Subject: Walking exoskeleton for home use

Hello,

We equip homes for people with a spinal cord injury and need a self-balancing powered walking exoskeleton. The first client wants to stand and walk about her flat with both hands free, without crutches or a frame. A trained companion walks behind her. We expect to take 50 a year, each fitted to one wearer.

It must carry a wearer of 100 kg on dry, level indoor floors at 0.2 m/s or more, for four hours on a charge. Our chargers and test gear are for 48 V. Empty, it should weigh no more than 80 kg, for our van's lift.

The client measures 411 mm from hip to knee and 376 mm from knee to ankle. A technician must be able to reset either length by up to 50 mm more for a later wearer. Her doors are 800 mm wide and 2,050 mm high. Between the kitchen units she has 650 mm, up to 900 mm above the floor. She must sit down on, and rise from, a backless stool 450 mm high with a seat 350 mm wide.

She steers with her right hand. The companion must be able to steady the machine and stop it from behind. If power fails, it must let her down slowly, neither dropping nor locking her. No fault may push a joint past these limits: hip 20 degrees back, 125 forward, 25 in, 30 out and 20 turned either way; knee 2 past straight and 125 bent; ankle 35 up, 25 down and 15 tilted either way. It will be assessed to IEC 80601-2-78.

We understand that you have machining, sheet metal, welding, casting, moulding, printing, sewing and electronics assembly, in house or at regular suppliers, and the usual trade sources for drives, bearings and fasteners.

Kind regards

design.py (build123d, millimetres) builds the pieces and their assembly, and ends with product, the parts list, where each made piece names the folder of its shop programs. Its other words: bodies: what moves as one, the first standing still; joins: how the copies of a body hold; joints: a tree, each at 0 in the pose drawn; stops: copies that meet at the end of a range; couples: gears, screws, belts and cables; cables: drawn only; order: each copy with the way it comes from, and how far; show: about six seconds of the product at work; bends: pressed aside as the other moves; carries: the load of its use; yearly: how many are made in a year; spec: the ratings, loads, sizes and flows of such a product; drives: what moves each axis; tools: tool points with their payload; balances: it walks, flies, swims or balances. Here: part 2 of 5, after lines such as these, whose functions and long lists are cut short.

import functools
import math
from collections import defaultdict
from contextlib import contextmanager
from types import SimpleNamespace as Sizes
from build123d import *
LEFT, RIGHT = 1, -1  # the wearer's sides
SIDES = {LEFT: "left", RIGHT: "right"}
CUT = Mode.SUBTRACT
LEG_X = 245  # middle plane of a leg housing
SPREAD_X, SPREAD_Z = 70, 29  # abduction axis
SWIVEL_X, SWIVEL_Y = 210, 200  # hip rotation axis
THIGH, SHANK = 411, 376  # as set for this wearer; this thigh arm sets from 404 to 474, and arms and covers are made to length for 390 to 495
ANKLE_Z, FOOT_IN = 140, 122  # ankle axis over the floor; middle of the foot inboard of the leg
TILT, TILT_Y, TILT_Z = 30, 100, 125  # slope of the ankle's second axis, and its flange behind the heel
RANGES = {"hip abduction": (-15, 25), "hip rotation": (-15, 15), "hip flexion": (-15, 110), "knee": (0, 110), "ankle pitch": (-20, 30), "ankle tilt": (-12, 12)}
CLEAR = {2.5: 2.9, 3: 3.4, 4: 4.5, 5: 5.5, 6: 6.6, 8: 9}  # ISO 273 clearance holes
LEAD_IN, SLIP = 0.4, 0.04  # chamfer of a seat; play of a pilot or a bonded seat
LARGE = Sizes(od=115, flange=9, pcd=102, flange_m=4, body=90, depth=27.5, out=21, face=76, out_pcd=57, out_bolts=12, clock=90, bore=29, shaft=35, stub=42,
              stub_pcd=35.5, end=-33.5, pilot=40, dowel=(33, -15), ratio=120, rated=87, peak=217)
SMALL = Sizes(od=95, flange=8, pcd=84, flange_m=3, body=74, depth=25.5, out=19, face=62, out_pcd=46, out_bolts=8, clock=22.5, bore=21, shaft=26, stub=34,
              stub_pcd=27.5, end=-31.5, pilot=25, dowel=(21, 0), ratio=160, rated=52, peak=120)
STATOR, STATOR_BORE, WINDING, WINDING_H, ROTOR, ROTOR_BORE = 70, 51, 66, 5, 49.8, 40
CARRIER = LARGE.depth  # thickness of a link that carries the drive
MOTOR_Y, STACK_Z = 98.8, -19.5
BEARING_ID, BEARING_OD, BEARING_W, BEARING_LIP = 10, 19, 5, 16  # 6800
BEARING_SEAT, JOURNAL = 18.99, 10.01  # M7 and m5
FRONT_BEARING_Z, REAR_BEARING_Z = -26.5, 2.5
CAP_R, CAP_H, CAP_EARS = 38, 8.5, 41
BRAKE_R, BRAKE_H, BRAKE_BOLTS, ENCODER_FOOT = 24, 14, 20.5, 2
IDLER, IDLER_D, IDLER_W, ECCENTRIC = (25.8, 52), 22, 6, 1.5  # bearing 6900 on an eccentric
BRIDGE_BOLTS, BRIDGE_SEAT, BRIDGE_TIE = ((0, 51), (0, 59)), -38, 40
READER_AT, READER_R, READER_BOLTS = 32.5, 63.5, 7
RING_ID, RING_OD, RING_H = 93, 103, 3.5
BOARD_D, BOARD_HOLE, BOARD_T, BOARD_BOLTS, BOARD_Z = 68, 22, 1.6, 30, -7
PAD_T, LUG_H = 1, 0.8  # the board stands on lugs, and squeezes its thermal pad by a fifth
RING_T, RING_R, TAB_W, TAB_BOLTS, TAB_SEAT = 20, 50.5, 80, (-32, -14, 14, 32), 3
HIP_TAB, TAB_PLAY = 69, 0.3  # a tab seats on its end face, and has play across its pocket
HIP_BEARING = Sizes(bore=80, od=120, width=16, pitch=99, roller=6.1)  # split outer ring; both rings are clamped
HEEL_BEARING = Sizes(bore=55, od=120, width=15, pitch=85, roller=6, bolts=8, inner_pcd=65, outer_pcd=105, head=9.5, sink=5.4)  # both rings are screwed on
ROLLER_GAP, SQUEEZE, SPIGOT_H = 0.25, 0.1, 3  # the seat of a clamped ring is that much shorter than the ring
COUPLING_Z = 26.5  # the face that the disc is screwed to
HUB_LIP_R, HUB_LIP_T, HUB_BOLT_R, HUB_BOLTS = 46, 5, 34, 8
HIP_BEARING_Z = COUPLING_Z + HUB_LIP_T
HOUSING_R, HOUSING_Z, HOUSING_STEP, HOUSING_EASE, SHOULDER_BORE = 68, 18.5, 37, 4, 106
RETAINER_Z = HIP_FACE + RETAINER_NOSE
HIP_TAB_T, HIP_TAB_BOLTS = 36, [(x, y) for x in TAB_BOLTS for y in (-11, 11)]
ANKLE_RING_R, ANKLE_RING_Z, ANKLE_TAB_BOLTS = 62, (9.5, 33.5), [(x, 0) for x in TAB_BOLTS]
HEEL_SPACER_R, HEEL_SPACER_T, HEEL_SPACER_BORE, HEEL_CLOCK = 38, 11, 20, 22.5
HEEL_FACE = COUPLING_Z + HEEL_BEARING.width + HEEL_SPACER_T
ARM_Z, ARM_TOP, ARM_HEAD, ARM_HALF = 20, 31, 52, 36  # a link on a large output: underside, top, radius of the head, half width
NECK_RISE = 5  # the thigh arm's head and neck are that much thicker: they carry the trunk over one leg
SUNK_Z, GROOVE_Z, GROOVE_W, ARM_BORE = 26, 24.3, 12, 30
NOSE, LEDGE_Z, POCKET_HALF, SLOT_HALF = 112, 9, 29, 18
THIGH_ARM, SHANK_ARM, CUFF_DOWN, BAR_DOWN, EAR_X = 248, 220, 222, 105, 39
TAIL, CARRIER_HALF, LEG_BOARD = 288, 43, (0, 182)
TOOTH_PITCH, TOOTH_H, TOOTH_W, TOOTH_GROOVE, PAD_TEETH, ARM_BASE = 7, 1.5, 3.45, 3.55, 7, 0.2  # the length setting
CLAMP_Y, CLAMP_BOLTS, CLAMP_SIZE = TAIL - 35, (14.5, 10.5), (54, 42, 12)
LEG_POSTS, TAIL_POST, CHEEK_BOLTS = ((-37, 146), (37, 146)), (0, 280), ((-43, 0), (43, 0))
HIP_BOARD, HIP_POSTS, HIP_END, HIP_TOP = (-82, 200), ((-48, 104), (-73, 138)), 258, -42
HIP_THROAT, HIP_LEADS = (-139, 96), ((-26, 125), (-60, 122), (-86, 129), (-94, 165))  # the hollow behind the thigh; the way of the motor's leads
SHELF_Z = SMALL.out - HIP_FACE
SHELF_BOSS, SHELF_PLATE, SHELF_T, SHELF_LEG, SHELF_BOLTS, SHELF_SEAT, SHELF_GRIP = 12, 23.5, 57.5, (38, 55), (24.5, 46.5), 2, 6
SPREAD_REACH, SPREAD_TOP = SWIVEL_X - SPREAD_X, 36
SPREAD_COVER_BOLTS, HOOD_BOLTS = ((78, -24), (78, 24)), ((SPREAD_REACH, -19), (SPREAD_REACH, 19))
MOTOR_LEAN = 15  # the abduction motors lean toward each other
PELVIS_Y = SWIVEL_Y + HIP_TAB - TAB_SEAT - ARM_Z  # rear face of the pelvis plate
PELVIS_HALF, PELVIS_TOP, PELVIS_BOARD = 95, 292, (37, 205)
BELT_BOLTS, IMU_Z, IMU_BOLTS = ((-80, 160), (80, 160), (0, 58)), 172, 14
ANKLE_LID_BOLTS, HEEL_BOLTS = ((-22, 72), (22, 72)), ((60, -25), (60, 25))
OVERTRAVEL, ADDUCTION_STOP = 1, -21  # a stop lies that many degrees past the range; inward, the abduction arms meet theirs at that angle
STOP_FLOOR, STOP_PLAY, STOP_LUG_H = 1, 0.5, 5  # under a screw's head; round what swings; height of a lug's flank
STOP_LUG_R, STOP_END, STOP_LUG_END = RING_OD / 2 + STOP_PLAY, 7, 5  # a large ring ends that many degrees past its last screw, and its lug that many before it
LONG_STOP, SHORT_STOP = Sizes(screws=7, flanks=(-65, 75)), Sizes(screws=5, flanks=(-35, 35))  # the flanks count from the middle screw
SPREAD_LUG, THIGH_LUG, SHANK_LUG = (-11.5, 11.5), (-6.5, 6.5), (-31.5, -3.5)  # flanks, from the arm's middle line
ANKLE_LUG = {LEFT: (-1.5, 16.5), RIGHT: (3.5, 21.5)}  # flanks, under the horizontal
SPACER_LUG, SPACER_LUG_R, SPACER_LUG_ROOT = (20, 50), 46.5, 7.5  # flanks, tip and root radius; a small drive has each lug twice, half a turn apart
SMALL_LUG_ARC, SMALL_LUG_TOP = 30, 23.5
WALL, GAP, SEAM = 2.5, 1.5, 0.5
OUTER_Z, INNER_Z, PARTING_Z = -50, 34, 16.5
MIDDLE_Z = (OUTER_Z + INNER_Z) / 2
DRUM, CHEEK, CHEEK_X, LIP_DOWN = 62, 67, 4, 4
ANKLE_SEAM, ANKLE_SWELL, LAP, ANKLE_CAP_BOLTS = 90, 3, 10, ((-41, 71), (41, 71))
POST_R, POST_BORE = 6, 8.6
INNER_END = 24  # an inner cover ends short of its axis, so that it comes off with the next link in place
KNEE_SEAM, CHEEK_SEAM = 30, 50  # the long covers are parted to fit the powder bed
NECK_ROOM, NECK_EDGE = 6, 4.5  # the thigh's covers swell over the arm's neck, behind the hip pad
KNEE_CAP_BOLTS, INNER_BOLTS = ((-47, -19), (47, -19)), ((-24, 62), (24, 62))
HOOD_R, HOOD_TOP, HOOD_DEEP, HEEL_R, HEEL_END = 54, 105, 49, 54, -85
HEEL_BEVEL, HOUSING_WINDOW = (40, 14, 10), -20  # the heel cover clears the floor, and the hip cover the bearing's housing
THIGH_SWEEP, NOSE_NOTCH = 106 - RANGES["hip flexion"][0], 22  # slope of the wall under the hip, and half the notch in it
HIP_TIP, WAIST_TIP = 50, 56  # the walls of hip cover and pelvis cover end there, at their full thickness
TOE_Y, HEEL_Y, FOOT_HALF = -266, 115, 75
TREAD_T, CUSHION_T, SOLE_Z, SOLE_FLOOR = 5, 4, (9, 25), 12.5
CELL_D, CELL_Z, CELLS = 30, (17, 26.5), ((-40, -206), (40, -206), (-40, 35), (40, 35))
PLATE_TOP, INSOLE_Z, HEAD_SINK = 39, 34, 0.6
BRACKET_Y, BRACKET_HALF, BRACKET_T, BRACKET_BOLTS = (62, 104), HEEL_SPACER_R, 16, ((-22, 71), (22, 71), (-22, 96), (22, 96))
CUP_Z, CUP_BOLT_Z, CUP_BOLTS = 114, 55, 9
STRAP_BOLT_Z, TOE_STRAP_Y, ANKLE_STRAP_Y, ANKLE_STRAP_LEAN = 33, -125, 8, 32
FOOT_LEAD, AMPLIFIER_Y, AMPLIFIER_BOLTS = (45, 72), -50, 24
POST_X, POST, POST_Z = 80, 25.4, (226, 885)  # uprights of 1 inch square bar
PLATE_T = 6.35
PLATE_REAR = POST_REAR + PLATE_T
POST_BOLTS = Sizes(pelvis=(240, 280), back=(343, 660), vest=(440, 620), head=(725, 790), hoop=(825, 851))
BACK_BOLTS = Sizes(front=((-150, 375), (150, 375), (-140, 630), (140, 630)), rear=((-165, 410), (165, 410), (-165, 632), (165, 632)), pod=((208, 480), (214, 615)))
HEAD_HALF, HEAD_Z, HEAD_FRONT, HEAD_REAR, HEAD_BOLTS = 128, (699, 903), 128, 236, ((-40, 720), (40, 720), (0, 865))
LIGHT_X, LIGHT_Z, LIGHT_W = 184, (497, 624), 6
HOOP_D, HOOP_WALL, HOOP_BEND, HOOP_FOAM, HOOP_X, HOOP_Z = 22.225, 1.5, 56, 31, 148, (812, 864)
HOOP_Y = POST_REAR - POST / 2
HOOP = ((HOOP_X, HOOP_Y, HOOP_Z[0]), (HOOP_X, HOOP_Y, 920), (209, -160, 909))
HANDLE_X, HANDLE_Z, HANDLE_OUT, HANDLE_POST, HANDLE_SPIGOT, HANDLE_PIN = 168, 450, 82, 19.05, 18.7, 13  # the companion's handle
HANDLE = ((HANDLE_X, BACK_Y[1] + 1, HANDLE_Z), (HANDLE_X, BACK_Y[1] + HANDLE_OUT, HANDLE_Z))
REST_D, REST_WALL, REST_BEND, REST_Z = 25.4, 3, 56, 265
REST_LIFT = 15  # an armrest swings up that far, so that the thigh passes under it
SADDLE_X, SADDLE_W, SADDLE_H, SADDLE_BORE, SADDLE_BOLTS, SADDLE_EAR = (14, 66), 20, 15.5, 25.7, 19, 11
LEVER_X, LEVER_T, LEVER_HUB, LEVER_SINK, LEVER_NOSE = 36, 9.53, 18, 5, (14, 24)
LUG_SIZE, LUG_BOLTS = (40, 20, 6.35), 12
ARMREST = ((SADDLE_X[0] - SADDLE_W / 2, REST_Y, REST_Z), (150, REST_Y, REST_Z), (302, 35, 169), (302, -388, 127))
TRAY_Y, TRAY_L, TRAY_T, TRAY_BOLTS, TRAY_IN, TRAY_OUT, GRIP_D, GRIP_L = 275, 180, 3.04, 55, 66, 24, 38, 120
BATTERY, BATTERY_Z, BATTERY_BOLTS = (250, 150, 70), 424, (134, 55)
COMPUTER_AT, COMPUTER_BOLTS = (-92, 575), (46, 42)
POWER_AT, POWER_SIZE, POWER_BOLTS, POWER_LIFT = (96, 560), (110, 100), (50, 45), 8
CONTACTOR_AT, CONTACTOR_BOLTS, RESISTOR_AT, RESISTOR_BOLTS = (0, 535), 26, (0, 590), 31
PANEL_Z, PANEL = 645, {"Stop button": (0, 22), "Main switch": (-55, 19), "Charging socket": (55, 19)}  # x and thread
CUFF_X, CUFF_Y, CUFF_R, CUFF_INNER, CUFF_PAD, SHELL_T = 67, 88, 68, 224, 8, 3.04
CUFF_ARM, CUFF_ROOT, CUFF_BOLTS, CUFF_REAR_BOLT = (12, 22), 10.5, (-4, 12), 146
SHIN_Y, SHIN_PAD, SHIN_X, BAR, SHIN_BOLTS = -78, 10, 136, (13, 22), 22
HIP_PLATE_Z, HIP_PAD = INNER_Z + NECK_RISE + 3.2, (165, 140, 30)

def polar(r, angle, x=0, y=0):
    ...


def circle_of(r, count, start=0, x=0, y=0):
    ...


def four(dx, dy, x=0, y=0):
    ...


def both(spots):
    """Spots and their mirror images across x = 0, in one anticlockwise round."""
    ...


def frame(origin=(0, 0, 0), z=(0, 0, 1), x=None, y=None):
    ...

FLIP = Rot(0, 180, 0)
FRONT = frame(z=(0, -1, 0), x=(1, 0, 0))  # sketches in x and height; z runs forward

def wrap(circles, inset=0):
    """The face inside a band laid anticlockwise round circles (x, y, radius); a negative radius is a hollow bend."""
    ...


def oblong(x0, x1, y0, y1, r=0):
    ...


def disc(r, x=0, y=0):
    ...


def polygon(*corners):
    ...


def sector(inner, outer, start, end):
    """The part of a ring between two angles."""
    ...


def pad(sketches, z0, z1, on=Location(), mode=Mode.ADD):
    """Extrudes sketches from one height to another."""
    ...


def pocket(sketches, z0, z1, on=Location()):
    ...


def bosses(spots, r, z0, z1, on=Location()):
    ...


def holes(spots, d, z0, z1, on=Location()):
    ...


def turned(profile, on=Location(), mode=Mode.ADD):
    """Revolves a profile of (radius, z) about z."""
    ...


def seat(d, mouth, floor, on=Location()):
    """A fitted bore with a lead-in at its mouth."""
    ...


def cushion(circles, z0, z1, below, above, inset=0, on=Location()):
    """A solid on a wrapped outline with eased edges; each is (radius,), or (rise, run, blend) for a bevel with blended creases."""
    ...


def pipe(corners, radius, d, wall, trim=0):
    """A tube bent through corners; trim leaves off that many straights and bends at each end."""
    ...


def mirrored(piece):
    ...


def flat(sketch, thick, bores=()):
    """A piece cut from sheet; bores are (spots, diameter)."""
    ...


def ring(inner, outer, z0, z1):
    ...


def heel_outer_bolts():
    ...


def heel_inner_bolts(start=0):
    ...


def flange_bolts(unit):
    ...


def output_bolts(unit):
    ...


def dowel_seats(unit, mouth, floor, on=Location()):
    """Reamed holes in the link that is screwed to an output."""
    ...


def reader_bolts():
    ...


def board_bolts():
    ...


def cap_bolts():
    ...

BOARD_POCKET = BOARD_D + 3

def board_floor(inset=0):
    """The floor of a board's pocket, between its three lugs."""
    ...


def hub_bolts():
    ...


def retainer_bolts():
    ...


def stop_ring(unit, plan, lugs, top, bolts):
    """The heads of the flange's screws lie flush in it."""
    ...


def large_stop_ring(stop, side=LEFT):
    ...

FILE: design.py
def small_stop_ring(joint, clock=0):
    inner, outer, (low, high) = SMALL.body / 2 + STOP_PLAY, SMALL.od / 2, RANGES[joint]
    starts = (clock + SPACER_LUG[0] + low - OVERTRAVEL - SMALL_LUG_ARC, clock + SPACER_LUG[1] + high + OVERTRAVEL)
    lugs = [sector(inner, outer, start + turn, start + turn + SMALL_LUG_ARC) for start in starts for turn in (0, 180)]
    return stop_ring(SMALL, disc(outer) - disc(inner), lugs, SMALL_LUG_TOP, flange_bolts(SMALL))


def make_left_stop_ring():
    """For hip flexion and knee."""
    return large_stop_ring(LONG_STOP, LEFT)


def make_right_stop_ring():
    return large_stop_ring(LONG_STOP, RIGHT)


def make_short_stop_ring():
    """For hip abduction and ankle pitch."""
    return large_stop_ring(SHORT_STOP)


def make_hip_stop_ring():
    return small_stop_ring("hip rotation")


def make_heel_stop_ring():
    return small_stop_ring("ankle tilt", HEEL_CLOCK)


def stop_lug(flanks, middle):
    """The lug under an arm on a large output, just outside the encoder's ring."""
    pad(sector(STOP_LUG_R, LARGE.od / 2 - STOP_PLAY, middle + flanks[0], middle + flanks[1]), ARM_Z - STOP_PLAY - STOP_LUG_H, ARM_Z)


# Links

def reader_frame(hand):
    return Rot(0, 0, 90 + hand * READER_AT)


def board_frame(spot):
    return Pos(*spot, BOARD_Z) * FLIP


def drive_seats(on, hand):
    """What a link has for one large drive; the tensioner stands on the side of x = hand."""
    motor = on * Pos(0, MOTOR_Y)
    seat(LARGE.body, 0, -CARRIER, on)
    holes(flange_bolts(LARGE), LARGE.flange_m, -9, 0, on * reader_frame(hand))
    holes(reader_bolts(), 2.5, -7, 0, on * reader_frame(hand))
    holes([(hand * IDLER[0], IDLER[1] + ECCENTRIC)], 4, -CARRIER, 9 - CARRIER, on)
    holes(BRIDGE_BOLTS, 3, -CARRIER, 7 - CARRIER, on)
    seat(STATOR + SLIP, 0, STACK_Z, motor)
    holes([(0, 0)], WINDING + 0.8, FRONT_BEARING_Z + BEARING_W, 0, motor)
    pocket(disc(WINDING / 2 + 0.4) - disc(13), STACK_Z - WINDING_H - 0.5, 0, motor)
    seat(BEARING_SEAT, FRONT_BEARING_Z + BEARING_W, FRONT_BEARING_Z, motor)
    holes([(0, 0)], BEARING_LIP, -CARRIER, 0, motor)
    holes(cap_bolts(), 3, -8.5, 0, motor)


def board_seat(on):
    holes([(0, 0)], BOARD_POCKET, LUG_H, CARRIER + BOARD_Z, on)
    pocket(board_floor(), 0, LUG_H, on)
    holes([(0, 0)], BOARD_HOLE, BOARD_Z, 0, on)
    holes(board_bolts(), 3, BOARD_Z, LUG_H, on)


def arm_bolts(grooved):
    """Where the cables leave by a groove, they pass over one of the output's threads."""
    return output_bolts(LARGE)[bool(grooved):]


def output_seat(top, groove=0):
    """What a link has for the large output that it is screwed to, with a groove for the cables toward +y."""
    seat(LARGE.face + SLIP, ARM_Z, LARGE.out)
    holes([(0, 0)], ARM_BORE, ARM_Z, top)
    holes(arm_bolts(groove), CLEAR[4], ARM_Z, top)
    holes(arm_bolts(groove), 7.6, SUNK_Z, top)
    dowel_seats(LARGE, LARGE.out, top)
    if groove:
        pocket(oblong(-GROOVE_W / 2, GROOVE_W / 2, 0, groove), GROOVE_Z, top)


def tab_seat(on, thick, bolts):
    """A pocket, sunk under z = 0, in which the tab of a small drive's ring stands; its corners are relieved."""
    pocket(oblong(-TAB_W / 2 - 6, TAB_W / 2 + 6, -(thick + TAB_PLAY) / 2, (thick + TAB_PLAY) / 2, 5.5), -TAB_SEAT, 0, on)
    holes(bolts, CLEAR[6], -20, 0, on)


def spread_drive(side):
    """An abduction drive in the pelvis plate's frame: x to the wearer's right, y up, z to the rear."""
    return Pos(-side * SPREAD_X, SPREAD_Z) * Rot(0, 0, -side * MOTOR_LEAN)


def pelvis_board(side):
    return board_frame((-side * PELVIS_BOARD[0], PELVIS_BOARD[1]))


def saddle_bolts(side):
    return [(-side * x, REST_Z + way * SADDLE_BOLTS) for x in SADDLE_X for way in (-1, 1)]


def make_pelvis_plate():
    with BuildPart() as plate:
        pad(wrap(both([(SPREAD_X, SPREAD_Z, LARGE.od / 2), (PELVIS_HALF + 80, 150, -80), (PELVIS_HALF - 12, PELVIS_TOP - 12, 12)])), -CARRIER, 0)
        for side in SIDES:
            drive_seats(spread_drive(side), -side)
            board_seat(pelvis_board(side))
            pocket(Pos(side * LEVER_X, REST_Z) * oblong(-5.3, 5.3, -31, 40, 3.3), -LEVER_SINK, 0)  # it holds the armrest's lever endwise, and stops it
            holes(saddle_bolts(side), 6, -11, 0)
        holes(both([(POST_X, z) for z in POST_BOLTS.pelvis]), 6, -CARRIER, 17 - CARRIER)
        holes(BELT_BOLTS, 5, -CARRIER, 10 - CARRIER)
        holes(BELT_BOLTS[:2], 4, -8.5, 0)
        holes(both([(IMU_BOLTS, IMU_Z)]), 3, -7, 0)
    return plate.part


def make_abduction_arm():
    end = SPREAD_REACH + TAB_W / 2 + 11
    with BuildPart() as arm:
        pad(wrap([(0, 0, ARM_HEAD), (end - 10, -12, 10), (end - 10, 12, 10)]), ARM_Z, SPREAD_TOP)
        stop_lug(SPREAD_LUG, 0)
        output_seat(SPREAD_TOP)
        tab_seat(Pos(SPREAD_REACH, 0, ARM_Z) * FLIP, HIP_TAB_T, HIP_TAB_BOLTS)
        pocket(oblong(SPREAD_REACH - 21, SPREAD_REACH + 21, -ARM_HEAD, ARM_HEAD), ARM_Z, ARM_Z + TAB_SEAT)  # room for the bearing's housing
        holes(SPREAD_COVER_BOLTS + HOOD_BOLTS, 4, SPREAD_TOP - 9, SPREAD_TOP)
    return arm.part


def ring_plan(r, reach):
    """A ring that holds a small drive and its bearing has a tab toward +x, which stands in the link before it."""
    return wrap([(0, 0, r), (reach - 8, -TAB_W / 2, 0), (reach, -TAB_W / 2, 0), (reach, TAB_W / 2, 0), (reach - 8, TAB_W / 2, 0)])


def unit_seats(bearing, mouth, floor):
    """What a ring has for its bearing, and for the unit, which goes in through the bearing's seat."""
    seat(bearing.od + SLIP / 2, mouth, floor)
    holes([(0, 0)], SMALL.od + 1, 0, floor)
    seat(SMALL.body, 0, -RING_T)
    holes(flange_bolts(SMALL), CLEAR[SMALL.flange_m], -RING_T, 0)


def tab_end(reach, z):
    return frame((reach, 0, z), z=(1, 0, 0), x=(0, 1, 0))


def make_hip_ring():
    plan, middle, top = ring_plan(RING_R, HIP_TAB), -RING_T / 2, RETAINER_Z - SQUEEZE
    with BuildPart() as holder:
        pad(plan & oblong(SMALL.od / 2 + GAP, HIP_TAB + 1, -TAB_W, TAB_W), middle - HIP_TAB_T / 2, -RING_T)
        pad(plan, -RING_T, middle + HIP_TAB_T / 2)
        pad(plan & disc(HOUSING_R), middle + HIP_TAB_T / 2, HOUSING_Z)
        pad(disc(HOUSING_R) & disc(HOUSING_R, HOUSING_EASE), HOUSING_Z, HOUSING_STEP)  # eased in front, where the flexion motor passes
        bosses([(0, 0)], HOUSING_R, HOUSING_STEP, top)
        unit_seats(HIP_BEARING, top, HIP_BEARING_Z)
        holes([(0, 0)], SHOULDER_BORE, HIP_BEARING_Z - 1, HIP_BEARING_Z)  # the inner ring runs free
        holes(retainer_bolts(), 4, top - 7.5, top)
        holes(HIP_TAB_BOLTS, 6, -14, 0, tab_end(HIP_TAB, middle))
    return holder.part


ANKLE_TAB, ANKLE_TAB_Z = FOOT_IN + MIDDLE_Z - ARM_TOP + TAB_SEAT, ANKLE_RING_Z[1] - RING_T / 2


def make_ankle_ring():
    rear, front = ANKLE_RING_Z
    with BuildPart() as holder:
        bosses([(0, 0)], RING_R, -RING_T, rear)
        pad(ring_plan(ANKLE_RING_R, ANKLE_TAB), rear, front)
        pocket(oblong(ANKLE_TAB - TAB_SEAT - SEAM, ANKLE_TAB, -TAB_W, TAB_W), rear, front - RING_T)
        unit_seats(HEEL_BEARING, front, COUPLING_Z)
        holes(heel_outer_bolts(), 5, COUPLING_Z - 12, COUPLING_Z)
        holes(ANKLE_TAB_BOLTS, 6, -14, 0, tab_end(ANKLE_TAB, ANKLE_TAB_Z))
        pocket(oblong(ANKLE_TAB - 15, ANKLE_TAB + 9, -GROOVE_W / 2 - 2, GROOVE_W / 2 + 2, 7.5), rear, front)  # cable way
        holes(HEEL_BOLTS, 4, rear, front)
    return holder.part


SHELF_REACH = LEG_X + MIDDLE_Z - SWIVEL_X + SHELF_SEAT
SHELF_SIDE = frame((SHELF_REACH, 0, 0), z=(1, 0, 0), x=(0, 1, 0))
SHELF_THREADS = both([(sum(SHELF_LEG) / 2, down) for down in SHELF_BOLTS])

SHELF_HOLES = [(SHELF_Z - down, SWIVEL_Y + y) for y, down in SHELF_THREADS]


def make_hip_shelf():
    """It carries the bearing's inner ring, and stands with two legs in the hip carrier: x runs outboard, z down."""
    inner, outer = SHELF_LEG
    legs = [wrap([(SHELF_REACH, y1, 0), (2, y1 - 5, 5), (2, y0 + 5, 5), (SHELF_REACH, y0, 0)]) for y0, y1 in ((inner, outer), (-outer, -inner))]
    with BuildPart() as shelf:
        bosses([(0, 0)], (HEEL_BEARING.bore - SLIP) / 2, -SPIGOT_H, 0)  # pilot in the hub
        bosses([(0, 0)], HUB_LIP_R, 0, SHELF_BOSS)
        pad(wrap([(0, 0, HUB_LIP_R), (2, 5 - outer, 5), (SHELF_REACH, -outer, 0), (SHELF_REACH, outer, 0), (2, outer - 5, 5)]), SHELF_BOSS, SHELF_PLATE)
        pad(legs, SHELF_PLATE, SHELF_T)
        pocket(oblong(SHELF_REACH - 8, 2 * SHELF_REACH, -inner, inner, 7.5), SHELF_BOSS, SHELF_PLATE)
        holes([(0, 0)], SMALL.pilot, -SPIGOT_H, SHELF_PLATE)
        holes(hub_bolts(), CLEAR[6], 0, SHELF_GRIP)
        holes(hub_bolts(), 11, SHELF_GRIP, SHELF_PLATE)
        holes(SHELF_THREADS, 8, -17, 0, SHELF_SIDE)
    return shelf.part


@functools.cache
def make_left_hip_carrier():
    """x is up and y to the rear."""
    (inner, outer), ledge = SHELF_LEG, SHELF_Z - SHELF_T
    front = SWIVEL_Y - outer - SEAM
    with BuildPart() as carrier:
        pad(wrap([(0, 0, LARGE.od / 2), (*polar(CAP_EARS, 45, 0, MOTOR_Y), 6), (0, MOTOR_Y, 40), (HIP_TOP + 6, MOTOR_Y + 39, -6), (HIP_TOP - 6, HIP_END - 6, 6),
                  (ledge + 2, HIP_END - 10, 10), (HIP_BOARD[0], HIP_BOARD[1] + 4, 41), (*HIP_THROAT, -60)]), -CARRIER, 0)
        drive_seats(Location(), -1)
        board_seat(board_frame(HIP_BOARD))
        pocket([oblong(ledge, 0, front, SWIVEL_Y - inner + 4, 3.5), oblong(ledge, 0, SWIVEL_Y + inner - 4, HIP_END + 9, 3.5)], -SHELF_SEAT, 0)  # the shelf's legs
        pocket(oblong(ledge - 3.5, ledge + 9, front, front + 8, 3.5), -SHELF_SEAT, 0)  # corner relief
        holes(SHELF_HOLES, CLEAR[8], -CARRIER, 0)
        holes(HIP_POSTS, 4, -CARRIER, 9 - CARRIER)
        holes(HIP_POSTS, 4, -9, 0)
    return carrier.part


def make_right_hip_carrier():
    return mirrored(make_left_hip_carrier())


def tooth_at(k):
    return TAIL - TOOTH_PITCH * (k + 1.5)


def arm_grooves(length, limb):
    """Where an arm's grooves lie, from its nose to its end."""
    places = [limb - tooth_at(k) for k in range(-PAD_TEETH, TAIL // TOOTH_PITCH)]
    return [y for y in places if NOSE - 24 < y < length - 4]


def make_leg_carrier():
    """The lower half of a thigh or shank."""
    outline = wrap([(0, 0, LARGE.od / 2), *both([(CARRIER_HALF + 150, 110, -150), (CARRIER_HALF - 20, 205, 20), (ARM_HALF - 20, TAIL - 20, 20)])])
    with BuildPart() as carrier:
        pad(outline, -CARRIER, 0)
        teeth = [oblong(x0, x1, -TOOTH_W / 2, TOOTH_W / 2) for x0, x1 in ((-60, -SLOT_HALF), (SLOT_HALF, 60))]
        pad([Pos(0, tooth_at(k)) * tooth & outline for k in range(PAD_TEETH) for tooth in teeth], 0, TOOTH_H)
        drive_seats(Location(), -1)
        board_seat(board_frame(LEG_BOARD))
        pocket(oblong(-29, 29, 224, TAIL - 15, 10), -CARRIER, -15)
        holes(four(*CLAMP_BOLTS, y=CLAMP_Y), 6, -15, 0)
        for z in (-CARRIER, -9):
            holes(LEG_POSTS, 4, z, z + 9)
        holes([TAIL_POST, *KNEE_CAP_BOLTS, *ANKLE_CAP_BOLTS], 4, -CARRIER, 9 - CARRIER)
    return carrier.part


def neck_rise(limb):
    return NECK_RISE if limb == THIGH else 0


def leg_arm(length, limb, ears, lug):
    """The upper half of a thigh or shank: y runs down the limb, and the grooves take the teeth of the lower half."""
    ear = [(ARM_HALF + 10, ears - 18.5, -10), (EAR_X, ears, 9), (ARM_HALF + 10, ears + 18.5, -10)]
    waist, shoulders = (ear, [(0, NOSE, ARM_HALF)]) if ears > NOSE else (ear[1:], both([ear[1]]))
    top = ARM_TOP + neck_rise(limb)
    with BuildPart() as arm:
        pad(wrap([(0, NOSE, ARM_HALF), *both([*waist, (ARM_HALF - 4, length - 4, 4)])]), ARM_BASE, ARM_TOP)
        pad(wrap([(0, 0, ARM_HEAD), *shoulders]), ARM_Z, top)
        stop_lug(lug, 90)
        output_seat(top, NOSE)
        pocket(wrap([(0, NOSE, POCKET_HALF), (0, length, POCKET_HALF)]), LEDGE_Z, top)
        pocket(wrap([(0, NOSE, SLOT_HALF), (0, length, SLOT_HALF)]), ARM_BASE, LEDGE_Z)
        pocket([oblong(-60, 60, y - TOOTH_GROOVE / 2, y + TOOTH_GROOVE / 2) for y in arm_grooves(length, limb)], ARM_BASE, TOOTH_H)
        holes(both([(EAR_X, ears)]), 6, ARM_TOP - 14, ARM_TOP)
        holes(CHEEK_BOLTS + INNER_BOLTS, 4, top - 9 if limb == THIGH else ARM_Z, top)
    return arm.part


def make_thigh_arm():
    return leg_arm(THIGH_ARM, THIGH, CUFF_DOWN, THIGH_LUG)


def make_shank_arm():
    return leg_arm(SHANK_ARM, SHANK, BAR_DOWN, SHANK_LUG)


def make_clamp_plate():
    w, h, t = CLAMP_SIZE
    return flat(oblong(-w / 2, w / 2, -h / 2, h / 2, 10), t, [(four(*CLAMP_BOLTS), CLEAR[6])])


# The middle of the ankle ring's tab, seen from the pitch axis: its distance and its angle under the horizontal
TAB_Y, TAB_Z = polar(HEEL_FACE - ANKLE_TAB_Z, -TILT, TILT_Y, TILT_Z - ANKLE_Z)
ANKLE_REACH, ANKLE_DROP = math.hypot(TAB_Y, TAB_Z), math.degrees(math.atan2(-TAB_Z, TAB_Y))
ANKLE_SEAT = Pos(0, ANKLE_REACH) * Rot(0, 0, TILT - ANKLE_DROP)


def on_ankle_seat(x, y, r):
    return (*tuple((ANKLE_SEAT * Pos(x, y)).position)[:2], r)


def ankle_arm(side):
    """Both are drawn as left ones; they differ in their lugs, since both shanks have the same carrier."""
    with BuildPart() as arm:
        pad(wrap([(0, 0, ARM_HEAD), on_ankle_seat(TAB_W / 2 + 1, 6, 10), on_ankle_seat(-TAB_W / 2 - 1, 6, 10)]), ARM_Z, ARM_TOP)
        stop_lug(ANKLE_LUG[side], 90 - ANKLE_DROP)
        output_seat(ARM_TOP, ANKLE_REACH + 30)
        tab_seat(Pos(0, 0, ARM_TOP) * ANKLE_SEAT, RING_T, ANKLE_TAB_BOLTS)
        holes(ANKLE_LID_BOLTS, 4, ARM_Z, ARM_TOP)
    return arm.part


def make_left_ankle_arm():
    return ankle_arm(LEFT)


def make_right_ankle_arm():
    return mirrored(ankle_arm(RIGHT))


# Feet

FOOT = both([(FOOT_HALF - 45, TOE_Y + 38, 38), (FOOT_HALF - 60, TOE_STRAP_Y - 25, 60), (FOOT_HALF - 60, ANKLE_STRAP_Y + 22, 60), (FOOT_HALF - 47, HEEL_Y - 36, 36)])
TILT_FACE = frame((0, TILT_Y, TILT_Z), z=(0, *polar(1, 180 - TILT)), x=(1, 0, 0))


def foot_side(way):
    """A side of the foot plate: x along the foot, z outward."""
    return frame((way * FOOT_HALF, 0, STRAP_BOLT_Z), z=(way, 0, 0), x=(0, 1, 0))


def make_tread():
    return flat(wrap(FOOT, 1), TREAD_T)


def make_sole_cushion():
    return flat(wrap(FOOT), CUSHION_T)


def make_sole_plate():
    with BuildPart() as sole:
        pad(wrap(FOOT), *SOLE_Z)
        pocket(wrap(FOOT, 4), SOLE_FLOOR, SOLE_Z[1])
        bosses(CELLS, CELL_D / 2 + 2, SOLE_FLOOR, CELL_Z[0])
        holes(CELLS, 6, SOLE_Z[0], CELL_Z[0])
        holes(both([(AMPLIFIER_BOLTS, AMPLIFIER_Y)]), 3, SOLE_Z[0], SOLE_FLOOR)
    return sole.part


def make_load_cell():
    high = CELL_Z[1] - CELL_Z[0]
    with BuildPart() as cell:
        turned([(0, -7), (3, -7), (3, 0), (CELL_D / 2, 0), (CELL_D / 2, high - 1.5), (6, high - 1.5), (6, high), (0, high)])
        holes([(0, 0)], 5, high - 6, high)
    return cell.part


def make_load_cell_amplifier():
    with BuildPart() as module:
        pad(oblong(-AMPLIFIER_BOLTS - 4, AMPLIFIER_BOLTS + 4, -20, 20, 3), 0, 3)
        pad(oblong(-19, 19, -20, 20, 2), 3, 9)
        holes(both([(AMPLIFIER_BOLTS, 0)]), CLEAR[3], 0, 3)
    return module.part


def make_foot_plate():
    with BuildPart() as plate:
        pad(wrap(FOOT), CELL_Z[1], PLATE_TOP)
        pocket(wrap(both([FOOT[0], (FOOT_HALF - 53, TOE_STRAP_Y - 25, 50), (FOOT_HALF - 33, BRACKET_Y[0] - 26, 30)]), 9), INSOLE_Z, PLATE_TOP)  # the shoe stands inside a rim
        for spot in CELLS:
            turned([(0, INSOLE_Z), (5.6 + HEAD_SINK, INSOLE_Z), (CLEAR[5] / 2, INSOLE_Z - HEAD_SINK - 2.85), (CLEAR[5] / 2, CELL_Z[1]), (0, CELL_Z[1])],
                   Pos(spot), CUT)
        holes(BRACKET_BOLTS, CLEAR[6], CELL_Z[1], PLATE_TOP)
        holes(both([FOOT_LEAD]), 7.6, CELL_Z[1], PLATE_TOP)
        for way in (-1, 1):
            holes([(TOE_STRAP_Y, 0), (ANKLE_STRAP_Y, 0)], 4, -7, 0, foot_side(way))
    return plate.part


BRACKET_FRONT = FRONT * Pos(0, CUP_BOLT_Z, -BRACKET_Y[0])


def make_heel_bracket():
    def on_face(up, forward):
        return tuple((TILT_FACE * Pos(0, up, forward)).position)[1:]

    front, rear = BRACKET_Y
    brow = (front - on_face(0, BRACKET_T)[0]) / math.sin(math.radians(TILT))  # where the slanted face meets the upright one
    with BuildPart() as bracket:
        pad(wrap([(front, PLATE_TOP, 0), (rear, PLATE_TOP, 0), (rear - 3, PLATE_TOP + 8, 3), (front + 26, PLATE_TOP + 21, -10), (*on_face(-42, -10), -10),
                  (*on_face(HEEL_SPACER_R - 3, 3), 3), (*on_face(HEEL_SPACER_R - 3, BRACKET_T - 3), 3), (*on_face(brow, BRACKET_T), 0)]),
            -BRACKET_HALF, BRACKET_HALF, Plane.YZ.location)
        holes([(0, 0)], SMALL.pilot, -1, BRACKET_T, TILT_FACE)
        holes(heel_inner_bolts(HEEL_CLOCK), CLEAR[5], -1, BRACKET_T, TILT_FACE)
        holes(BRACKET_BOLTS, 6, PLATE_TOP, PLATE_TOP + 12)
        holes(both([(CUP_BOLTS, 0)]), 4, -8, 0, BRACKET_FRONT)
    return bracket.part


# Brackets of the cuffs

CUFF_WEB = CUFF_PAD + SHELL_T  # outside of the thigh shell, on which the straps lie
BAR_Y = SHIN_Y - SHIN_PAD - SHELL_T
BAR_ROOT = frame((ARM_TOP - MIDDLE_Z, 0, 0), z=(1, 0, 0), x=(0, 1, 0))
BAR_BACK = frame((SHIN_X, BAR_Y, 0), z=(0, 1, 0), x=(1, 0, 0))
ROOT_T = 14


def make_cuff_arm():
    """It backs the thigh shell, on which the wearer leans: x runs inboard from the leg's middle plane, y to the rear."""
    root, face, tip, (thick, high) = ARM_TOP - MIDDLE_Z, CUFF_X - CUFF_WEB, CUFF_REAR_BOLT + 10, CUFF_ARM
    ledge, centre, r, rear = root + CUFF_ROOT, (CUFF_X + CUFF_R, CUFF_Y - CUFF_R), CUFF_R + CUFF_WEB, CUFF_Y + CUFF_WEB
    with BuildPart() as arm:
        pad(wrap([(root, -EAR_X - 9, 0), (ledge - 4, -EAR_X - 5, 4), (ledge + 4, -28, -4), (face - 2, -19, 2), (face - 2, 19, 2), (ledge + 4, 28, -4),
                  (ledge + 4, EAR_X + 6, -4), (*polar(r + 2.1, 155, *centre), 2), (*centre, -r),
                  (tip - 4, rear + 4, 4), (tip - 4, rear + thick - 4, 4), (*centre, r + thick), (root, EAR_X + 19, 0)]), -high / 2, high / 2)
        holes(both([(EAR_X, 0)]), CLEAR[6], 0, CUFF_ROOT, BAR_ROOT)
        holes([(y, 0) for y in CUFF_BOLTS], 5, face - root - 11, face - root, BAR_ROOT)
        holes([(CUFF_REAR_BOLT, 0)], 5, -rear - thick, -rear, FRONT)
    return arm.part


def make_shin_bar():
    """x runs inboard from the leg's middle plane, y to the rear."""
    root, front, tip = ARM_TOP - MIDDLE_Z, BAR_Y - BAR[0], SHIN_X + 52
    with BuildPart() as bar:
        pad(wrap([(tip - 4, front + 4, 4), (tip - 4, BAR_Y - 4, 4), (root + ROOT_T + 8, BAR_Y + 8, -8), (root + ROOT_T - 4, EAR_X + 5, 4), (root, EAR_X + 9, 0),
                  (root, -EAR_X - 8, 0), (root - 6, -EAR_X - 19, -10),
                  (root - 4, BAR_Y + 20, -8), (-8, BAR_Y + 9, 5), (20, front + 30, 30)]), -BAR[1] / 2, BAR[1] / 2)
        holes(both([(EAR_X, 0)]), CLEAR[6], 0, ROOT_T, BAR_ROOT)
        holes(both([(SHIN_BOLTS, 0)]), 5, -8.5, 0, BAR_BACK)
    return bar.part


HIP_PAD_AT = (20, 0)


def make_hip_pad_plate():
    return flat(wrap([(*HIP_PAD_AT, 52), (*HIP_POSTS[1], 10)]) + disc(10, *HIP_POSTS[0]), PLATE_T, [(HIP_POSTS, CLEAR[4])])


# Back frame

def make_upright():
    half = POST / 2
    with BuildPart() as bar:
        pad(oblong(-half, half, -half, half), *POST_Z)
        for heights, d, rear, front in ((POST_BOLTS.pelvis, CLEAR[6], -half, half), (POST_BOLTS.head, CLEAR[4], -half, half),
                                        (POST_BOLTS.back, 5, -half, 12 - half), (POST_BOLTS.vest, 5, half - 9, half)):
            holes([(0, z) for z in heights], d, rear, front, FRONT)
        holes([(0, z) for z in POST_BOLTS.hoop], CLEAR[6], -half, half, Plane.YZ.location)
    return bar.part


def pair(at, dx):
    return [(at[0] - dx, at[1]), (at[0] + dx, at[1])]


def make_back_plate():
    bores = [(both([(POST_X, z) for z in POST_BOLTS.back]), CLEAR[5]), (four(*BATTERY_BOLTS, y=BATTERY_Z), 5),
             (four(*POWER_BOLTS, *POWER_AT) + four(*COMPUTER_BOLTS, *COMPUTER_AT), 3),
             ([*BACK_BOLTS.front, *BACK_BOLTS.rear, *both(BACK_BOLTS.pod), *pair(CONTACTOR_AT, CONTACTOR_BOLTS), *pair(RESISTOR_AT, RESISTOR_BOLTS)], 4),
             (both([(HANDLE_X, HANDLE_Z)]), CLEAR[8])]
    with BuildPart() as plate:
        pad(wrap(both([(132, 348, 14), (160, 375, 16), (206, 480, 12), (212, 622, 12), (90, 662, 12)])), 0, PLATE_T)
        pocket([oblong(x - 27, x + 27, BATTERY_Z - 55, BATTERY_Z + 55, 12) for x in (-32, 32)] + [oblong(-48, 48, 618, 660, 10)], 0, PLATE_T)
        for spots, d in bores:
            holes(spots, d, 0, PLATE_T)
    return plate.part


def make_head_plate():
    with BuildPart() as plate:
        pad(oblong(4 - HEAD_HALF, HEAD_HALF - 4, HEAD_Z[0] + 1, HEAD_Z[1] - 5, 14), 0, PLATE_T)
        pocket(oblong(-55, 55, 745, 845, 14), 0, PLATE_T)
        holes([*both([(POST_X, z) for z in POST_BOLTS.head]), *HEAD_BOLTS], 4, 0, PLATE_T)
    return plate.part


HOOP_REACH = HOOP_X - POST_X - POST / 2
HOOP_MID = sum(HOOP_Z) / 2
HOOP_BLOCK = 17


def make_hoop_bracket():
    """Its origin is on the hoop's stem; x runs outboard."""
    half = (HOOP_Z[1] - HOOP_Z[0]) / 2
    with BuildPart() as bracket:
        pad(wrap([(-HOOP_REACH, -12.5, 0), (-18, -22.5, -10), (0, 0, HOOP_BLOCK), (HOOP_BLOCK - 8, 8 - HOOP_BLOCK, 8), (HOOP_BLOCK - 8, HOOP_BLOCK - 8, 8),
                  (0, 0, HOOP_BLOCK), (-18, 22.5, -10), (-HOOP_REACH, 12.5, 0)]), -half, half)
        seat(HOOP_D + 0.2, half, -half)
        holes([(0, z - HOOP_MID) for z in POST_BOLTS.hoop], 6, 0, 17, frame((-HOOP_REACH, 0, 0), z=(1, 0, 0), x=(0, 1, 0)))
        holes([(0, 0)], CLEAR[5], 0, HOOP_BLOCK, Plane.YZ.location)
        holes([(0, 0)], 5, -HOOP_D / 2 - 8, 0, Plane.YZ.location)
    return bracket.part


def make_hoop():
    with BuildPart() as hoop:
        add(pipe(both(HOOP), HOOP_BEND, HOOP_D, HOOP_WALL))
        for side in SIDES:
            holes([(HOOP_Y, HOOP_MID)], CLEAR[5], side * HOOP_X - HOOP_D, side * HOOP_X + HOOP_D, Plane.YZ.location)
    return hoop.part


def make_hoop_foam():
    return pipe(both(HOOP), HOOP_BEND, HOOP_FOAM, (HOOP_FOAM - HOOP_D) / 2, trim=2)


def make_hoop_pad():
    with BuildPart() as roll:
        turned([(HOOP_FOAM / 2, -75), (22, -75), (25, -72), (25, 72), (22, 75), (HOOP_FOAM / 2, 75)])
    return roll.part


HANDLE_PIN_Y = HANDLE[0][1] + HANDLE_PIN
HANDLE_POST_L, HANDLE_STEP = HANDLE_PIN_Y + 10 - PLATE_REAR, HANDLE[0][1] - 0.5 - PLATE_REAR


def make_handle_post():
    """It stands on the back plate, and its end is pinned in the handle's tube."""
    with BuildPart() as post:
        bosses([(0, 0)], HANDLE_POST / 2, 0, HANDLE_STEP)
        bosses([(0, 0)], HANDLE_SPIGOT / 2, HANDLE_STEP, HANDLE_POST_L)
        chamfer(post.faces().sort_by(Axis.Z)[-1].edges(), 2 * LEAD_IN)
        holes([(0, 0)], 8, 0, 16)
        holes([(0, HANDLE_PIN_Y - PLATE_REAR)], 5, -HANDLE_POST, HANDLE_POST, Plane.YZ.location)
    return post.part


def make_rear_handle():
    with BuildPart() as handle:
        add(pipe(both(HANDLE), HOOP_BEND, HOOP_D, HOOP_WALL))
        for side in SIDES:
            holes([(HANDLE_PIN_Y, HANDLE_Z)], CLEAR[5], side * HANDLE_X, side * (HANDLE_X + HOOP_D), Plane.YZ.location)
    return handle.part


def make_handle_foam():
    return ring(HOOP_D, HOOP_FOAM, HOOP_BEND - HANDLE_X, HANDLE_X - HOOP_BEND)


# Armrests: their frame stands at the tube's front end, x to the wearer's left, y back along the tube

def rest_frame(side):
    (x, y0, z0), (_, y1, z1) = ARMREST[-2:]
    return frame((side * x, y1, z1), z=(0, z1 - z0, y0 - y1), x=(1, 0, 0))


TRAY_LUGS = (TRAY_Y - TRAY_BOLTS, TRAY_Y + TRAY_BOLTS)


def lug_bolts(places):
    return both([(LUG_BOLTS, y) for y in places])


def armrest_path(side):
    return [(side * x, y, z) for x, y, z in ARMREST]


def armrest_tube(side):
    with BuildPart() as tube:
        add(pipe(armrest_path(side), REST_BEND, REST_D, REST_WALL))
    return tube.part


def make_left_armrest_tube():
    return armrest_tube(LEFT)


def make_right_armrest_tube():
    return armrest_tube(RIGHT)


def make_armrest_lug():
    """It lies on the tube, with a flare weld along each side."""
    w, h, t = LUG_SIZE
    return flat(oblong(-w / 2, w / 2, -h / 2, h / 2, 4), t, [(lug_bolts([0]), 4)])


def make_armrest_lever():
    """Fillet welded round the tube: x runs forward. The upper nose carries the armrest, the lower one ends its swing."""
    nose = [(SADDLE_H + LEVER_SINK, y) for y in LEVER_NOSE]
    lower = [polar(math.hypot(x, y), -math.degrees(math.atan2(y, x)) - REST_LIFT) for x, y in reversed(nose)]
    return flat(wrap([(0, 0, LEVER_HUB), *((*corner, 0) for corner in lower + nose)]), LEVER_T, [([(0, 0)], REST_D + 0.2)])


def saddle_half(outline, y0, y1):
    with BuildPart() as half:
        pad(outline - disc(SADDLE_BORE / 2), -SADDLE_W / 2, SADDLE_W / 2)
        holes(both([(SADDLE_BOLTS, 0)]), CLEAR[6], -y1, -y0, FRONT)
    return half.part


def make_armrest_saddle():
    return saddle_half(oblong(-SADDLE_BOLTS - 7, SADDLE_BOLTS + 7, -SADDLE_H, 0), -SADDLE_H, 0)


def make_armrest_cap():
    flank = [(SADDLE_BOLTS + 7, 0, 0), (SADDLE_BOLTS + 5, SADDLE_EAR - 2, 2), (13.8, SADDLE_EAR + 5, -5)]
    return saddle_half(wrap([*flank, (0, 0, SADDLE_H + 0.5), *both(flank)[3:]]), 0, SADDLE_EAR)


def make_grip():
    with BuildPart() as grip:
        turned([(0, -4), (GRIP_D / 2 - 4, -4), (GRIP_D / 2, 0), (GRIP_D / 2, GRIP_L - 2), (GRIP_D / 2 - 2, GRIP_L), (REST_D / 2, GRIP_L), (REST_D / 2, 0), (0, 0)])
    return grip.part


# Bought electrics

def unit_box(size, bolts, d, foot=3):
    """A closed unit on a mounting flange."""
    w, h, t = size
    reach, rise = max(x for x, _ in bolts) + d + 1, max(max(y for _, y in bolts) + d + 1, h / 2)
    with BuildPart() as unit:
        pad(oblong(-reach, reach, -rise, rise, 3), 0, foot)
        pad(oblong(-w / 2, w / 2, -h / 2, h / 2, 3), foot, t)
        holes(bolts, CLEAR[d], 0, foot)
    return unit.part


def make_battery():
    return unit_box(BATTERY, four(*BATTERY_BOLTS), 5)


def make_computer():
    with BuildPart() as computer:
        add(unit_box((82, 88, 34), four(*COMPUTER_BOLTS), 3))
        pocket([oblong(x - 2, x + 2, -44, 44) for x in range(-35, 36, 7)], 20, 34)  # cooling fins
    return computer.part


def make_contactor():
    return unit_box((40, 40, 48), pair((0, 0), CONTACTOR_BOLTS), 4)


def make_braking_resistor():
    return unit_box((52, 28, 18), pair((0, 0), RESISTOR_BOLTS), 4)


def make_inertial_unit():
    return unit_box((20, 22, 14), pair((0, 0), IMU_BOLTS), 3)


def panel_unit(d, head, deep):
    """A unit in a panel hole, its collar on z = 0."""
    with BuildPart() as unit:
        turned([(0, -deep), (d / 2, -deep), (d / 2, 0), *head])
    return unit.part


def make_stop_button():
    return panel_unit(PANEL["Stop button"][1], [(14.7, 0), (14.7, 11), (9, 11), (9, 20), (20, 20), (20, 30), (14, 37), (0, 39)], 47)


def make_main_switch():
    return panel_unit(PANEL["Main switch"][1], [(11, 0), (11, 2), (8, 2), (8, 3), (0, 3)], 32)


def make_charging_socket():
    return panel_unit(PANEL["Charging socket"][1], [(12, 0), (12, 3), (8, 3), (8, -10), (0, -10)], 24)


def panel_nut(d):
    with BuildPart() as nut:
        pad(polygon(*circle_of(0.72 * d, 6)), 0, 4)
        holes([(0, 0)], d, 0, 4)
    return nut.part


def make_stop_button_nut():
    return panel_nut(PANEL["Stop button"][1])


def make_panel_nut():
    return panel_nut(PANEL["Main switch"][1])


STICK_D, BUTTON_D = 30, 12


def make_joystick():
    boot = [(23, 0), (23, 5), (19, 8), (20, 12), (15, 15), (15.5, 19), (10, 23), (5, 27)]
    return panel_unit(STICK_D, [*boot, (5, 34), (6.5, 40), (7, 60), (4.5, 65), (0, 66)], 34)


def make_joystick_nut():
    return panel_nut(STICK_D)


def make_push_button():
    return panel_unit(BUTTON_D, [(7, 0), (7, 1.2), (5, 1.2), (4, 2.4), (0, 2.6)], 18)


def make_push_button_nut():
    return panel_nut(BUTTON_D)


def make_status_light():
    return flat(oblong(-LIGHT_W / 2, LIGHT_W / 2, *LIGHT_Z, 2), 2.5)


# Covers

def posts(spots, seat_z, skin_z, body, hole=CLEAR[4], on=Location()):
    """Pillars from a cover's skin down to the link, each with a well for its screw."""
    add([pad(disc(POST_R, *spot), seat_z, skin_z, on, Mode.PRIVATE) & body for spot in spots])
    holes(spots, hole, seat_z, skin_z, on)
    holes(spots, POST_BORE, seat_z + math.copysign(WALL, skin_z - seat_z), skin_z, on)


def slab(z0, z1, sketch=None):
    return Solid.extrude(Pos(0, 0, z0) * (sketch or oblong(-999, 999, -999, 999)), (0, 0, z1 - z0))


def child_room(limit, grow=0):
    """What the next link's cheek sweeps, out to its limit: an angle from +y toward -x."""
    flank = CHEEK - CHEEK_X + GAP + grow
    return [disc(CHEEK + 2 + grow, 3.5, 1.5), Rot(0, 0, limit) * polygon((9 - CHEEK, 0), (flank, 0), (flank + 16, 300), (9 - CHEEK, 300))]

def parent_room(length, grow=0):
    """What the drum and body of the link above sweep."""
    r, limit = DRUM + GAP + grow, THIGH_SWEEP if length == THIGH else RANGES["knee"][1] + 2
    return [Pos(0, length) * f for f in (disc(r), Rot(0, 0, limit) * oblong(-r - 0.5, r - 9, 0, 300), oblong(-200, 200, -LIP_DOWN - grow, 200))]


def leg_outline(length, front, rear):
    """Drum at the lower joint, cheek at the upper one, and the flanks between, each bowed out to (depth, height, radius)."""
    flank = lambda way, depth, y, r: (way * (depth - r), y, r)
    return [(0, 0, DRUM), *(flank(1, *bow) for bow in front), (CHEEK_X, length, CHEEK), *(flank(-1, *bow) for bow in rear)]


THIGH_OUTLINE = leg_outline(THIGH, [(70, 60, 90), (77, 250, 900)], [(66, 215, 1500)])
SHANK_OUTLINE = leg_outline(SHANK, [(73, 290, 400)], [(71, 190, 500)])
NECK_OUTLINE = [(0, THIGH - NOSE, ARM_HALF + NECK_ROOM), (0, THIGH, ARM_HEAD + NECK_ROOM)]
THIGH_EDGES, SHANK_EDGES = ((13, 17, 14), (10,)), ((27,), (13,))
SCOOP_R, SCOOP_Y, SCOOPS = 1500, 190, {1: (56, INNER_Z), -1: (54, OUTER_Z)}  # where each is deepest on its side


def thigh_scoops(grow=0):
    """Two long hollows that draw in the thigh's front between hip and knee."""
    for way, (x, z) in SCOOPS.items():
        pocket(disc(SCOOP_R + grow, SCOOP_R) & oblong(-9, 40, -200, 200), -40, 60, frame((x, SCOOP_Y, z), z=(1, 0, -way), x=(1, 0, way)))


@functools.cache
def leg_skin(length):
    """The outer body of a thigh or shank, and its shell."""
    outline, edges = (THIGH_OUTLINE, THIGH_EDGES) if length == THIGH else (SHANK_OUTLINE, SHANK_EDGES)
    limit = 180 - RANGES["knee"][1]

    def solid(inset, child_z, parent_z):
        with BuildPart() as shape:
            add(cushion(outline, OUTER_Z, INNER_Z, *edges, inset))
            if length == THIGH:
                thigh_scoops(inset)
                add(cushion(NECK_OUTLINE, ARM_Z, INNER_Z + NECK_RISE, (), (NECK_EDGE,), inset))
            pocket(child_room(limit, inset), child_z, INNER_Z)
            pocket(parent_room(length, inset), OUTER_Z, parent_z)
        return shape.part

    body = solid(0, ARM_Z - 1, ARM_Z)
    return body, body - solid(WALL, PARTING_Z, PARTING_Z)


def leg_shell(length, z0, z1, y0, y1):
    return leg_skin(length)[1] & slab(z0, z1, oblong(-200, 200, y0, y1))


def outer_leg_cover(length, y0, y1, bolts):
    with BuildPart() as cover:
        add(leg_shell(length, OUTER_Z, PARTING_Z - SEAM, y0, y1))
        posts(bolts, -CARRIER, OUTER_Z, leg_skin(length)[0])
    return cover.part


def arm_screws(length, bolts):
    """Seats inside an inner cover, on the arm at the limb's upper end."""
    spots, on = [(x, length - y) for x, y in bolts], Pos(0, 0, neck_rise(length))
    bosses(spots, POST_R, ARM_TOP, INNER_Z - 1, on)
    holes(spots, CLEAR[4], ARM_TOP, INNER_Z, on)


def inner_leg_cover(length, window):
    with BuildPart() as cover:
        add(leg_shell(length, PARTING_Z, INNER_Z + neck_rise(length), INNER_END, length - CHEEK_SEAM - SEAM))
        holes([(0, 0)], RING_OD + 12, PARTING_Z, ARM_Z)
        holes([(0, MOTOR_Y)], 2 * BRAKE_R + 1, PARTING_Z, ARM_TOP - 2)
        posts(LEG_POSTS, 0, INNER_Z, leg_skin(length)[0])
        arm_screws(length, INNER_BOLTS)
        pocket(window, ARM_TOP - 2, INNER_Z)
    return cover.part


def leg_cheek(length):
    with BuildPart() as cheek:
        add(leg_shell(length, PARTING_Z, INNER_Z + neck_rise(length), length - CHEEK_SEAM, length + CHEEK + 1))
        arm_screws(length, CHEEK_BOLTS)
    return cheek.part


@functools.cache
def make_left_thigh_outer_cover():
    shell = outer_leg_cover(THIGH, KNEE_SEAM + SEAM, THIGH, [*LEG_POSTS, TAIL_POST])
    nose = Pos(0, THIGH - NOSE) * Rot(0, 0, THIGH_SWEEP - 90)
    with BuildPart() as cover:
        add(shell)
        pocket(oblong(-NOSE_NOTCH, NOSE_NOTCH, 0, ARM_HALF), -0.5, PARTING_Z, nose)  # round the arm's nose, square to the wall
        pocket(wrap(THIGH_OUTLINE, WALL + 1) & oblong(0, 99, 0, THIGH - NOSE), PARTING_Z - 2 * WALL, PARTING_Z)  # a land inside, where the hollow meets the parting
    return cover.part


@functools.cache
def make_left_knee_cap():
    return outer_leg_cover(THIGH, -DRUM - 1, KNEE_SEAM, KNEE_CAP_BOLTS)


@functools.cache
def make_left_shank_outer_cover():
    return outer_leg_cover(SHANK, ANKLE_SEAM - LAP, SHANK, [*LEG_POSTS, TAIL_POST])


@functools.cache
def make_left_thigh_inner_cover():
    return inner_leg_cover(THIGH, Pos(0, THIGH - CUFF_DOWN) * oblong(-EAR_X - 23, EAR_X + 9.6, -CUFF_ARM[1] / 2 - 0.6, CUFF_ARM[1] / 2 + 0.6))


@functools.cache
def make_left_shank_inner_cover():
    return inner_leg_cover(SHANK, Pos(0, SHANK - BAR_DOWN) * oblong(-EAR_X - 9.6, EAR_X + 20, -BAR[1] / 2 - 0.6, BAR[1] / 2 + 0.6))


@functools.cache
def make_left_thigh_cheek():
    return leg_cheek(THIGH)


@functools.cache
def make_left_shank_cheek():
    return leg_cheek(SHANK)


def make_right_thigh_outer_cover():
    return mirrored(make_left_thigh_outer_cover())


def make_right_knee_cap():
    return mirrored(make_left_knee_cap())


def make_right_shank_outer_cover():
    return mirrored(make_left_shank_outer_cover())


def make_right_thigh_inner_cover():
    return mirrored(make_left_thigh_inner_cover())


def make_right_shank_inner_cover():
    return mirrored(make_left_shank_inner_cover())


def make_right_thigh_cheek():
    return mirrored(make_left_thigh_cheek())


def make_right_shank_cheek():
    return mirrored(make_left_shank_cheek())


@functools.cache
def make_left_ankle_cap():
    """It laps over the shank's cover, and takes the knocks."""
    (below,), _ = SHANK_EDGES
    body = cushion(SHANK_OUTLINE, OUTER_Z, INNER_Z, (below,), (), -ANKLE_SWELL)
    with BuildPart() as cap:
        add(body & slab(OUTER_Z - ANKLE_SWELL, ARM_Z - 1, oblong(-200, 200, -200, ANKLE_SEAM)))
        add(cushion(SHANK_OUTLINE, OUTER_Z, INNER_Z, (below,), (), -SEAM), mode=CUT)
        posts(ANKLE_CAP_BOLTS, -CARRIER, OUTER_Z - ANKLE_SWELL, body)
    return cap.part


def make_right_ankle_cap():
    return mirrored(make_left_ankle_cap())


@functools.cache
def make_left_ankle_cheek():
    outline = [(0, 0, DRUM - 4), on_ankle_seat(TAB_W / 2 + 1, 6, 14), on_ankle_seat(-TAB_W / 2 - 1, 6, 14)]
    with BuildPart() as lid:
        add(cushion(outline, ARM_Z, INNER_Z, (), (5,)))
        pocket(wrap(outline, WALL), ARM_Z, INNER_Z - WALL)
        pocket(oblong(-90, 90, -RING_T / 2 - 14, 60), ARM_Z, INNER_Z, ANKLE_SEAT)
        bosses(ANKLE_LID_BOLTS, POST_R, ARM_TOP, INNER_Z - 1)
        holes(ANKLE_LID_BOLTS, CLEAR[4], ARM_TOP, INNER_Z)
    return lid.part


def make_right_ankle_cheek():
    return mirrored(make_left_ankle_cheek())


def make_heel_cover():
    reach, rear = ANKLE_TAB - TAB_SEAT - SEAM, ANKLE_RING_Z[0]
    outline = [(0, 0, HEEL_R), (reach - 22, -22, 22), (reach - 22, 22, 22)]
    body = cushion(outline, HEEL_END, rear, HEEL_BEVEL, ())
    with BuildPart() as cover:
        add(body & slab(HEEL_END, rear - SEAM))
        add(cushion(outline, HEEL_END, rear + 9, HEEL_BEVEL, (), WALL), mode=CUT)
        pocket(oblong(reach - 5, reach + 1, -9, 9), rear - 18, rear)  # cable way
        posts(HEEL_BOLTS, rear, HEEL_END, body)
    return cover.part


@functools.cache
def hip_covers():
    """Outer and inner shell of the left hip carrier: x is up and y to the rear."""
    outline = [(0, 0, DRUM), (0, MOTOR_Y + 4, CARRIER_HALF + 5), (-20, HIP_END - 17, 24), (HIP_BOARD[0] + 2, HIP_END - 17, 24),
               (HIP_BOARD[0], HIP_BOARD[1] + 4, 46), (*HIP_THROAT, -55)]
    limit, axis = 90 + RANGES["hip flexion"][0], frame((0, SWIVEL_Y, LEG_X + MIDDLE_Z - SWIVEL_X), z=(1, 0, 0), x=(0, 1, 0))
    edges, room, top = ((10, 13, 10), (8,)), HOUSING_R + GAP, SMALL.out - HOUSING_Z + GAP

    def solid(inset):
        with BuildPart() as shape:
            add(cushion(outline, OUTER_Z, INNER_Z, *edges, inset))
            pocket(child_room(limit, inset), ARM_Z - 1 - inset, INNER_Z)
            pocket([disc(HOOD_R + GAP + inset), oblong(-22 - inset, 99, -99, 99)], -1 - inset, 99, axis)
        return shape.part

    body = solid(0)
    with BuildPart() as shell:
        add(body - solid(WALL))
        pocket(disc(room), HIP_TOP, top, axis)  # round the bearing's housing
        pocket(oblong(HIP_TOP, top, SWIVEL_Y, SWIVEL_Y + room), HOUSING_WINDOW, INNER_Z)
    with BuildPart() as outer:
        add(shell.part & slab(OUTER_Z, PARTING_Z - SEAM))
        posts(HIP_POSTS, -CARRIER, OUTER_Z, body)
    with BuildPart() as inner:
        add(shell.part & slab(PARTING_Z, INNER_Z, oblong(-200, 200, INNER_END, 999)))
        holes([(0, 0)], RING_OD + 12, PARTING_Z, ARM_Z)
        pocket(oblong(0, DRUM, 0, HIP_TIP), ARM_Z - 1, INNER_Z)
        pocket(oblong(HIP_TOP, top, SWIVEL_Y - room, SWIVEL_Y), PARTING_Z, INNER_Z)  # it goes on past the housing and the shelf
        pocket(oblong(SHELF_Z - SHELF_PLATE - 1, HIP_TOP, SWIVEL_Y - SHELF_LEG[1] - 1, SWIVEL_Y + SHELF_LEG[1] + 1), PARTING_Z, INNER_Z)
        bosses(HIP_POSTS, POST_R, 0, HIP_PLATE_Z)
        holes(HIP_POSTS, CLEAR[4], 0, HIP_PLATE_Z)
    return outer.part, inner.part


def make_left_hip_outer_cover():
    return hip_covers()[0]


def make_right_hip_outer_cover():
    return mirrored(hip_covers()[0])


def make_left_hip_inner_cover():
    return hip_covers()[1]


def make_right_hip_inner_cover():
    return mirrored(hip_covers()[1])


def make_abduction_cover():
    outline = [(0, 0, ARM_HEAD + 5), (110, 0, 41)]
    body = cushion(outline, ARM_Z, HOOD_DEEP, (), (6,))
    with BuildPart() as cover:
        add(body & slab(0, 99, oblong(-99, SPREAD_REACH - HOOD_R - 0.5, -99, 99)))
        add(cushion(outline, 0, HOOD_DEEP, (), (6,), WALL), mode=CUT)
        posts(SPREAD_COVER_BOLTS, SPREAD_TOP, HOOD_DEEP, body)
    return cover.part


@functools.cache
def make_left_hip_hood():
    """It drops over the rotation drive; drawn in the trunk's frame."""
    rear = PELVIS_Y + HOOD_DEEP
    plan = [(SWIVEL_X, SWIVEL_Y, HOOD_R), (SWIVEL_X + HOOD_R - 11, rear - 14, 14), (SWIVEL_X - HOOD_R + 14, rear - 14, 14)]
    body = cushion(plan, 1, HOOD_TOP, (), (9,))
    with BuildPart() as hood:
        add(body - cushion(plan, -20, HOOD_TOP, (), (9,), WALL))
        pocket(oblong(SPREAD_X, SWIVEL_X - 36, 0, SPREAD_Z + 40), WALL + 1 - rear, 0.5 - PELVIS_Y - ARM_Z, FRONT)  # arm and cables
        posts([(SPREAD_X + x, SPREAD_Z + y) for x, y in HOOD_BOLTS], -PELVIS_Y - SPREAD_TOP, -rear, body, on=FRONT)
    return hood.part


def make_right_hip_hood():
    return mirrored(make_left_hip_hood())
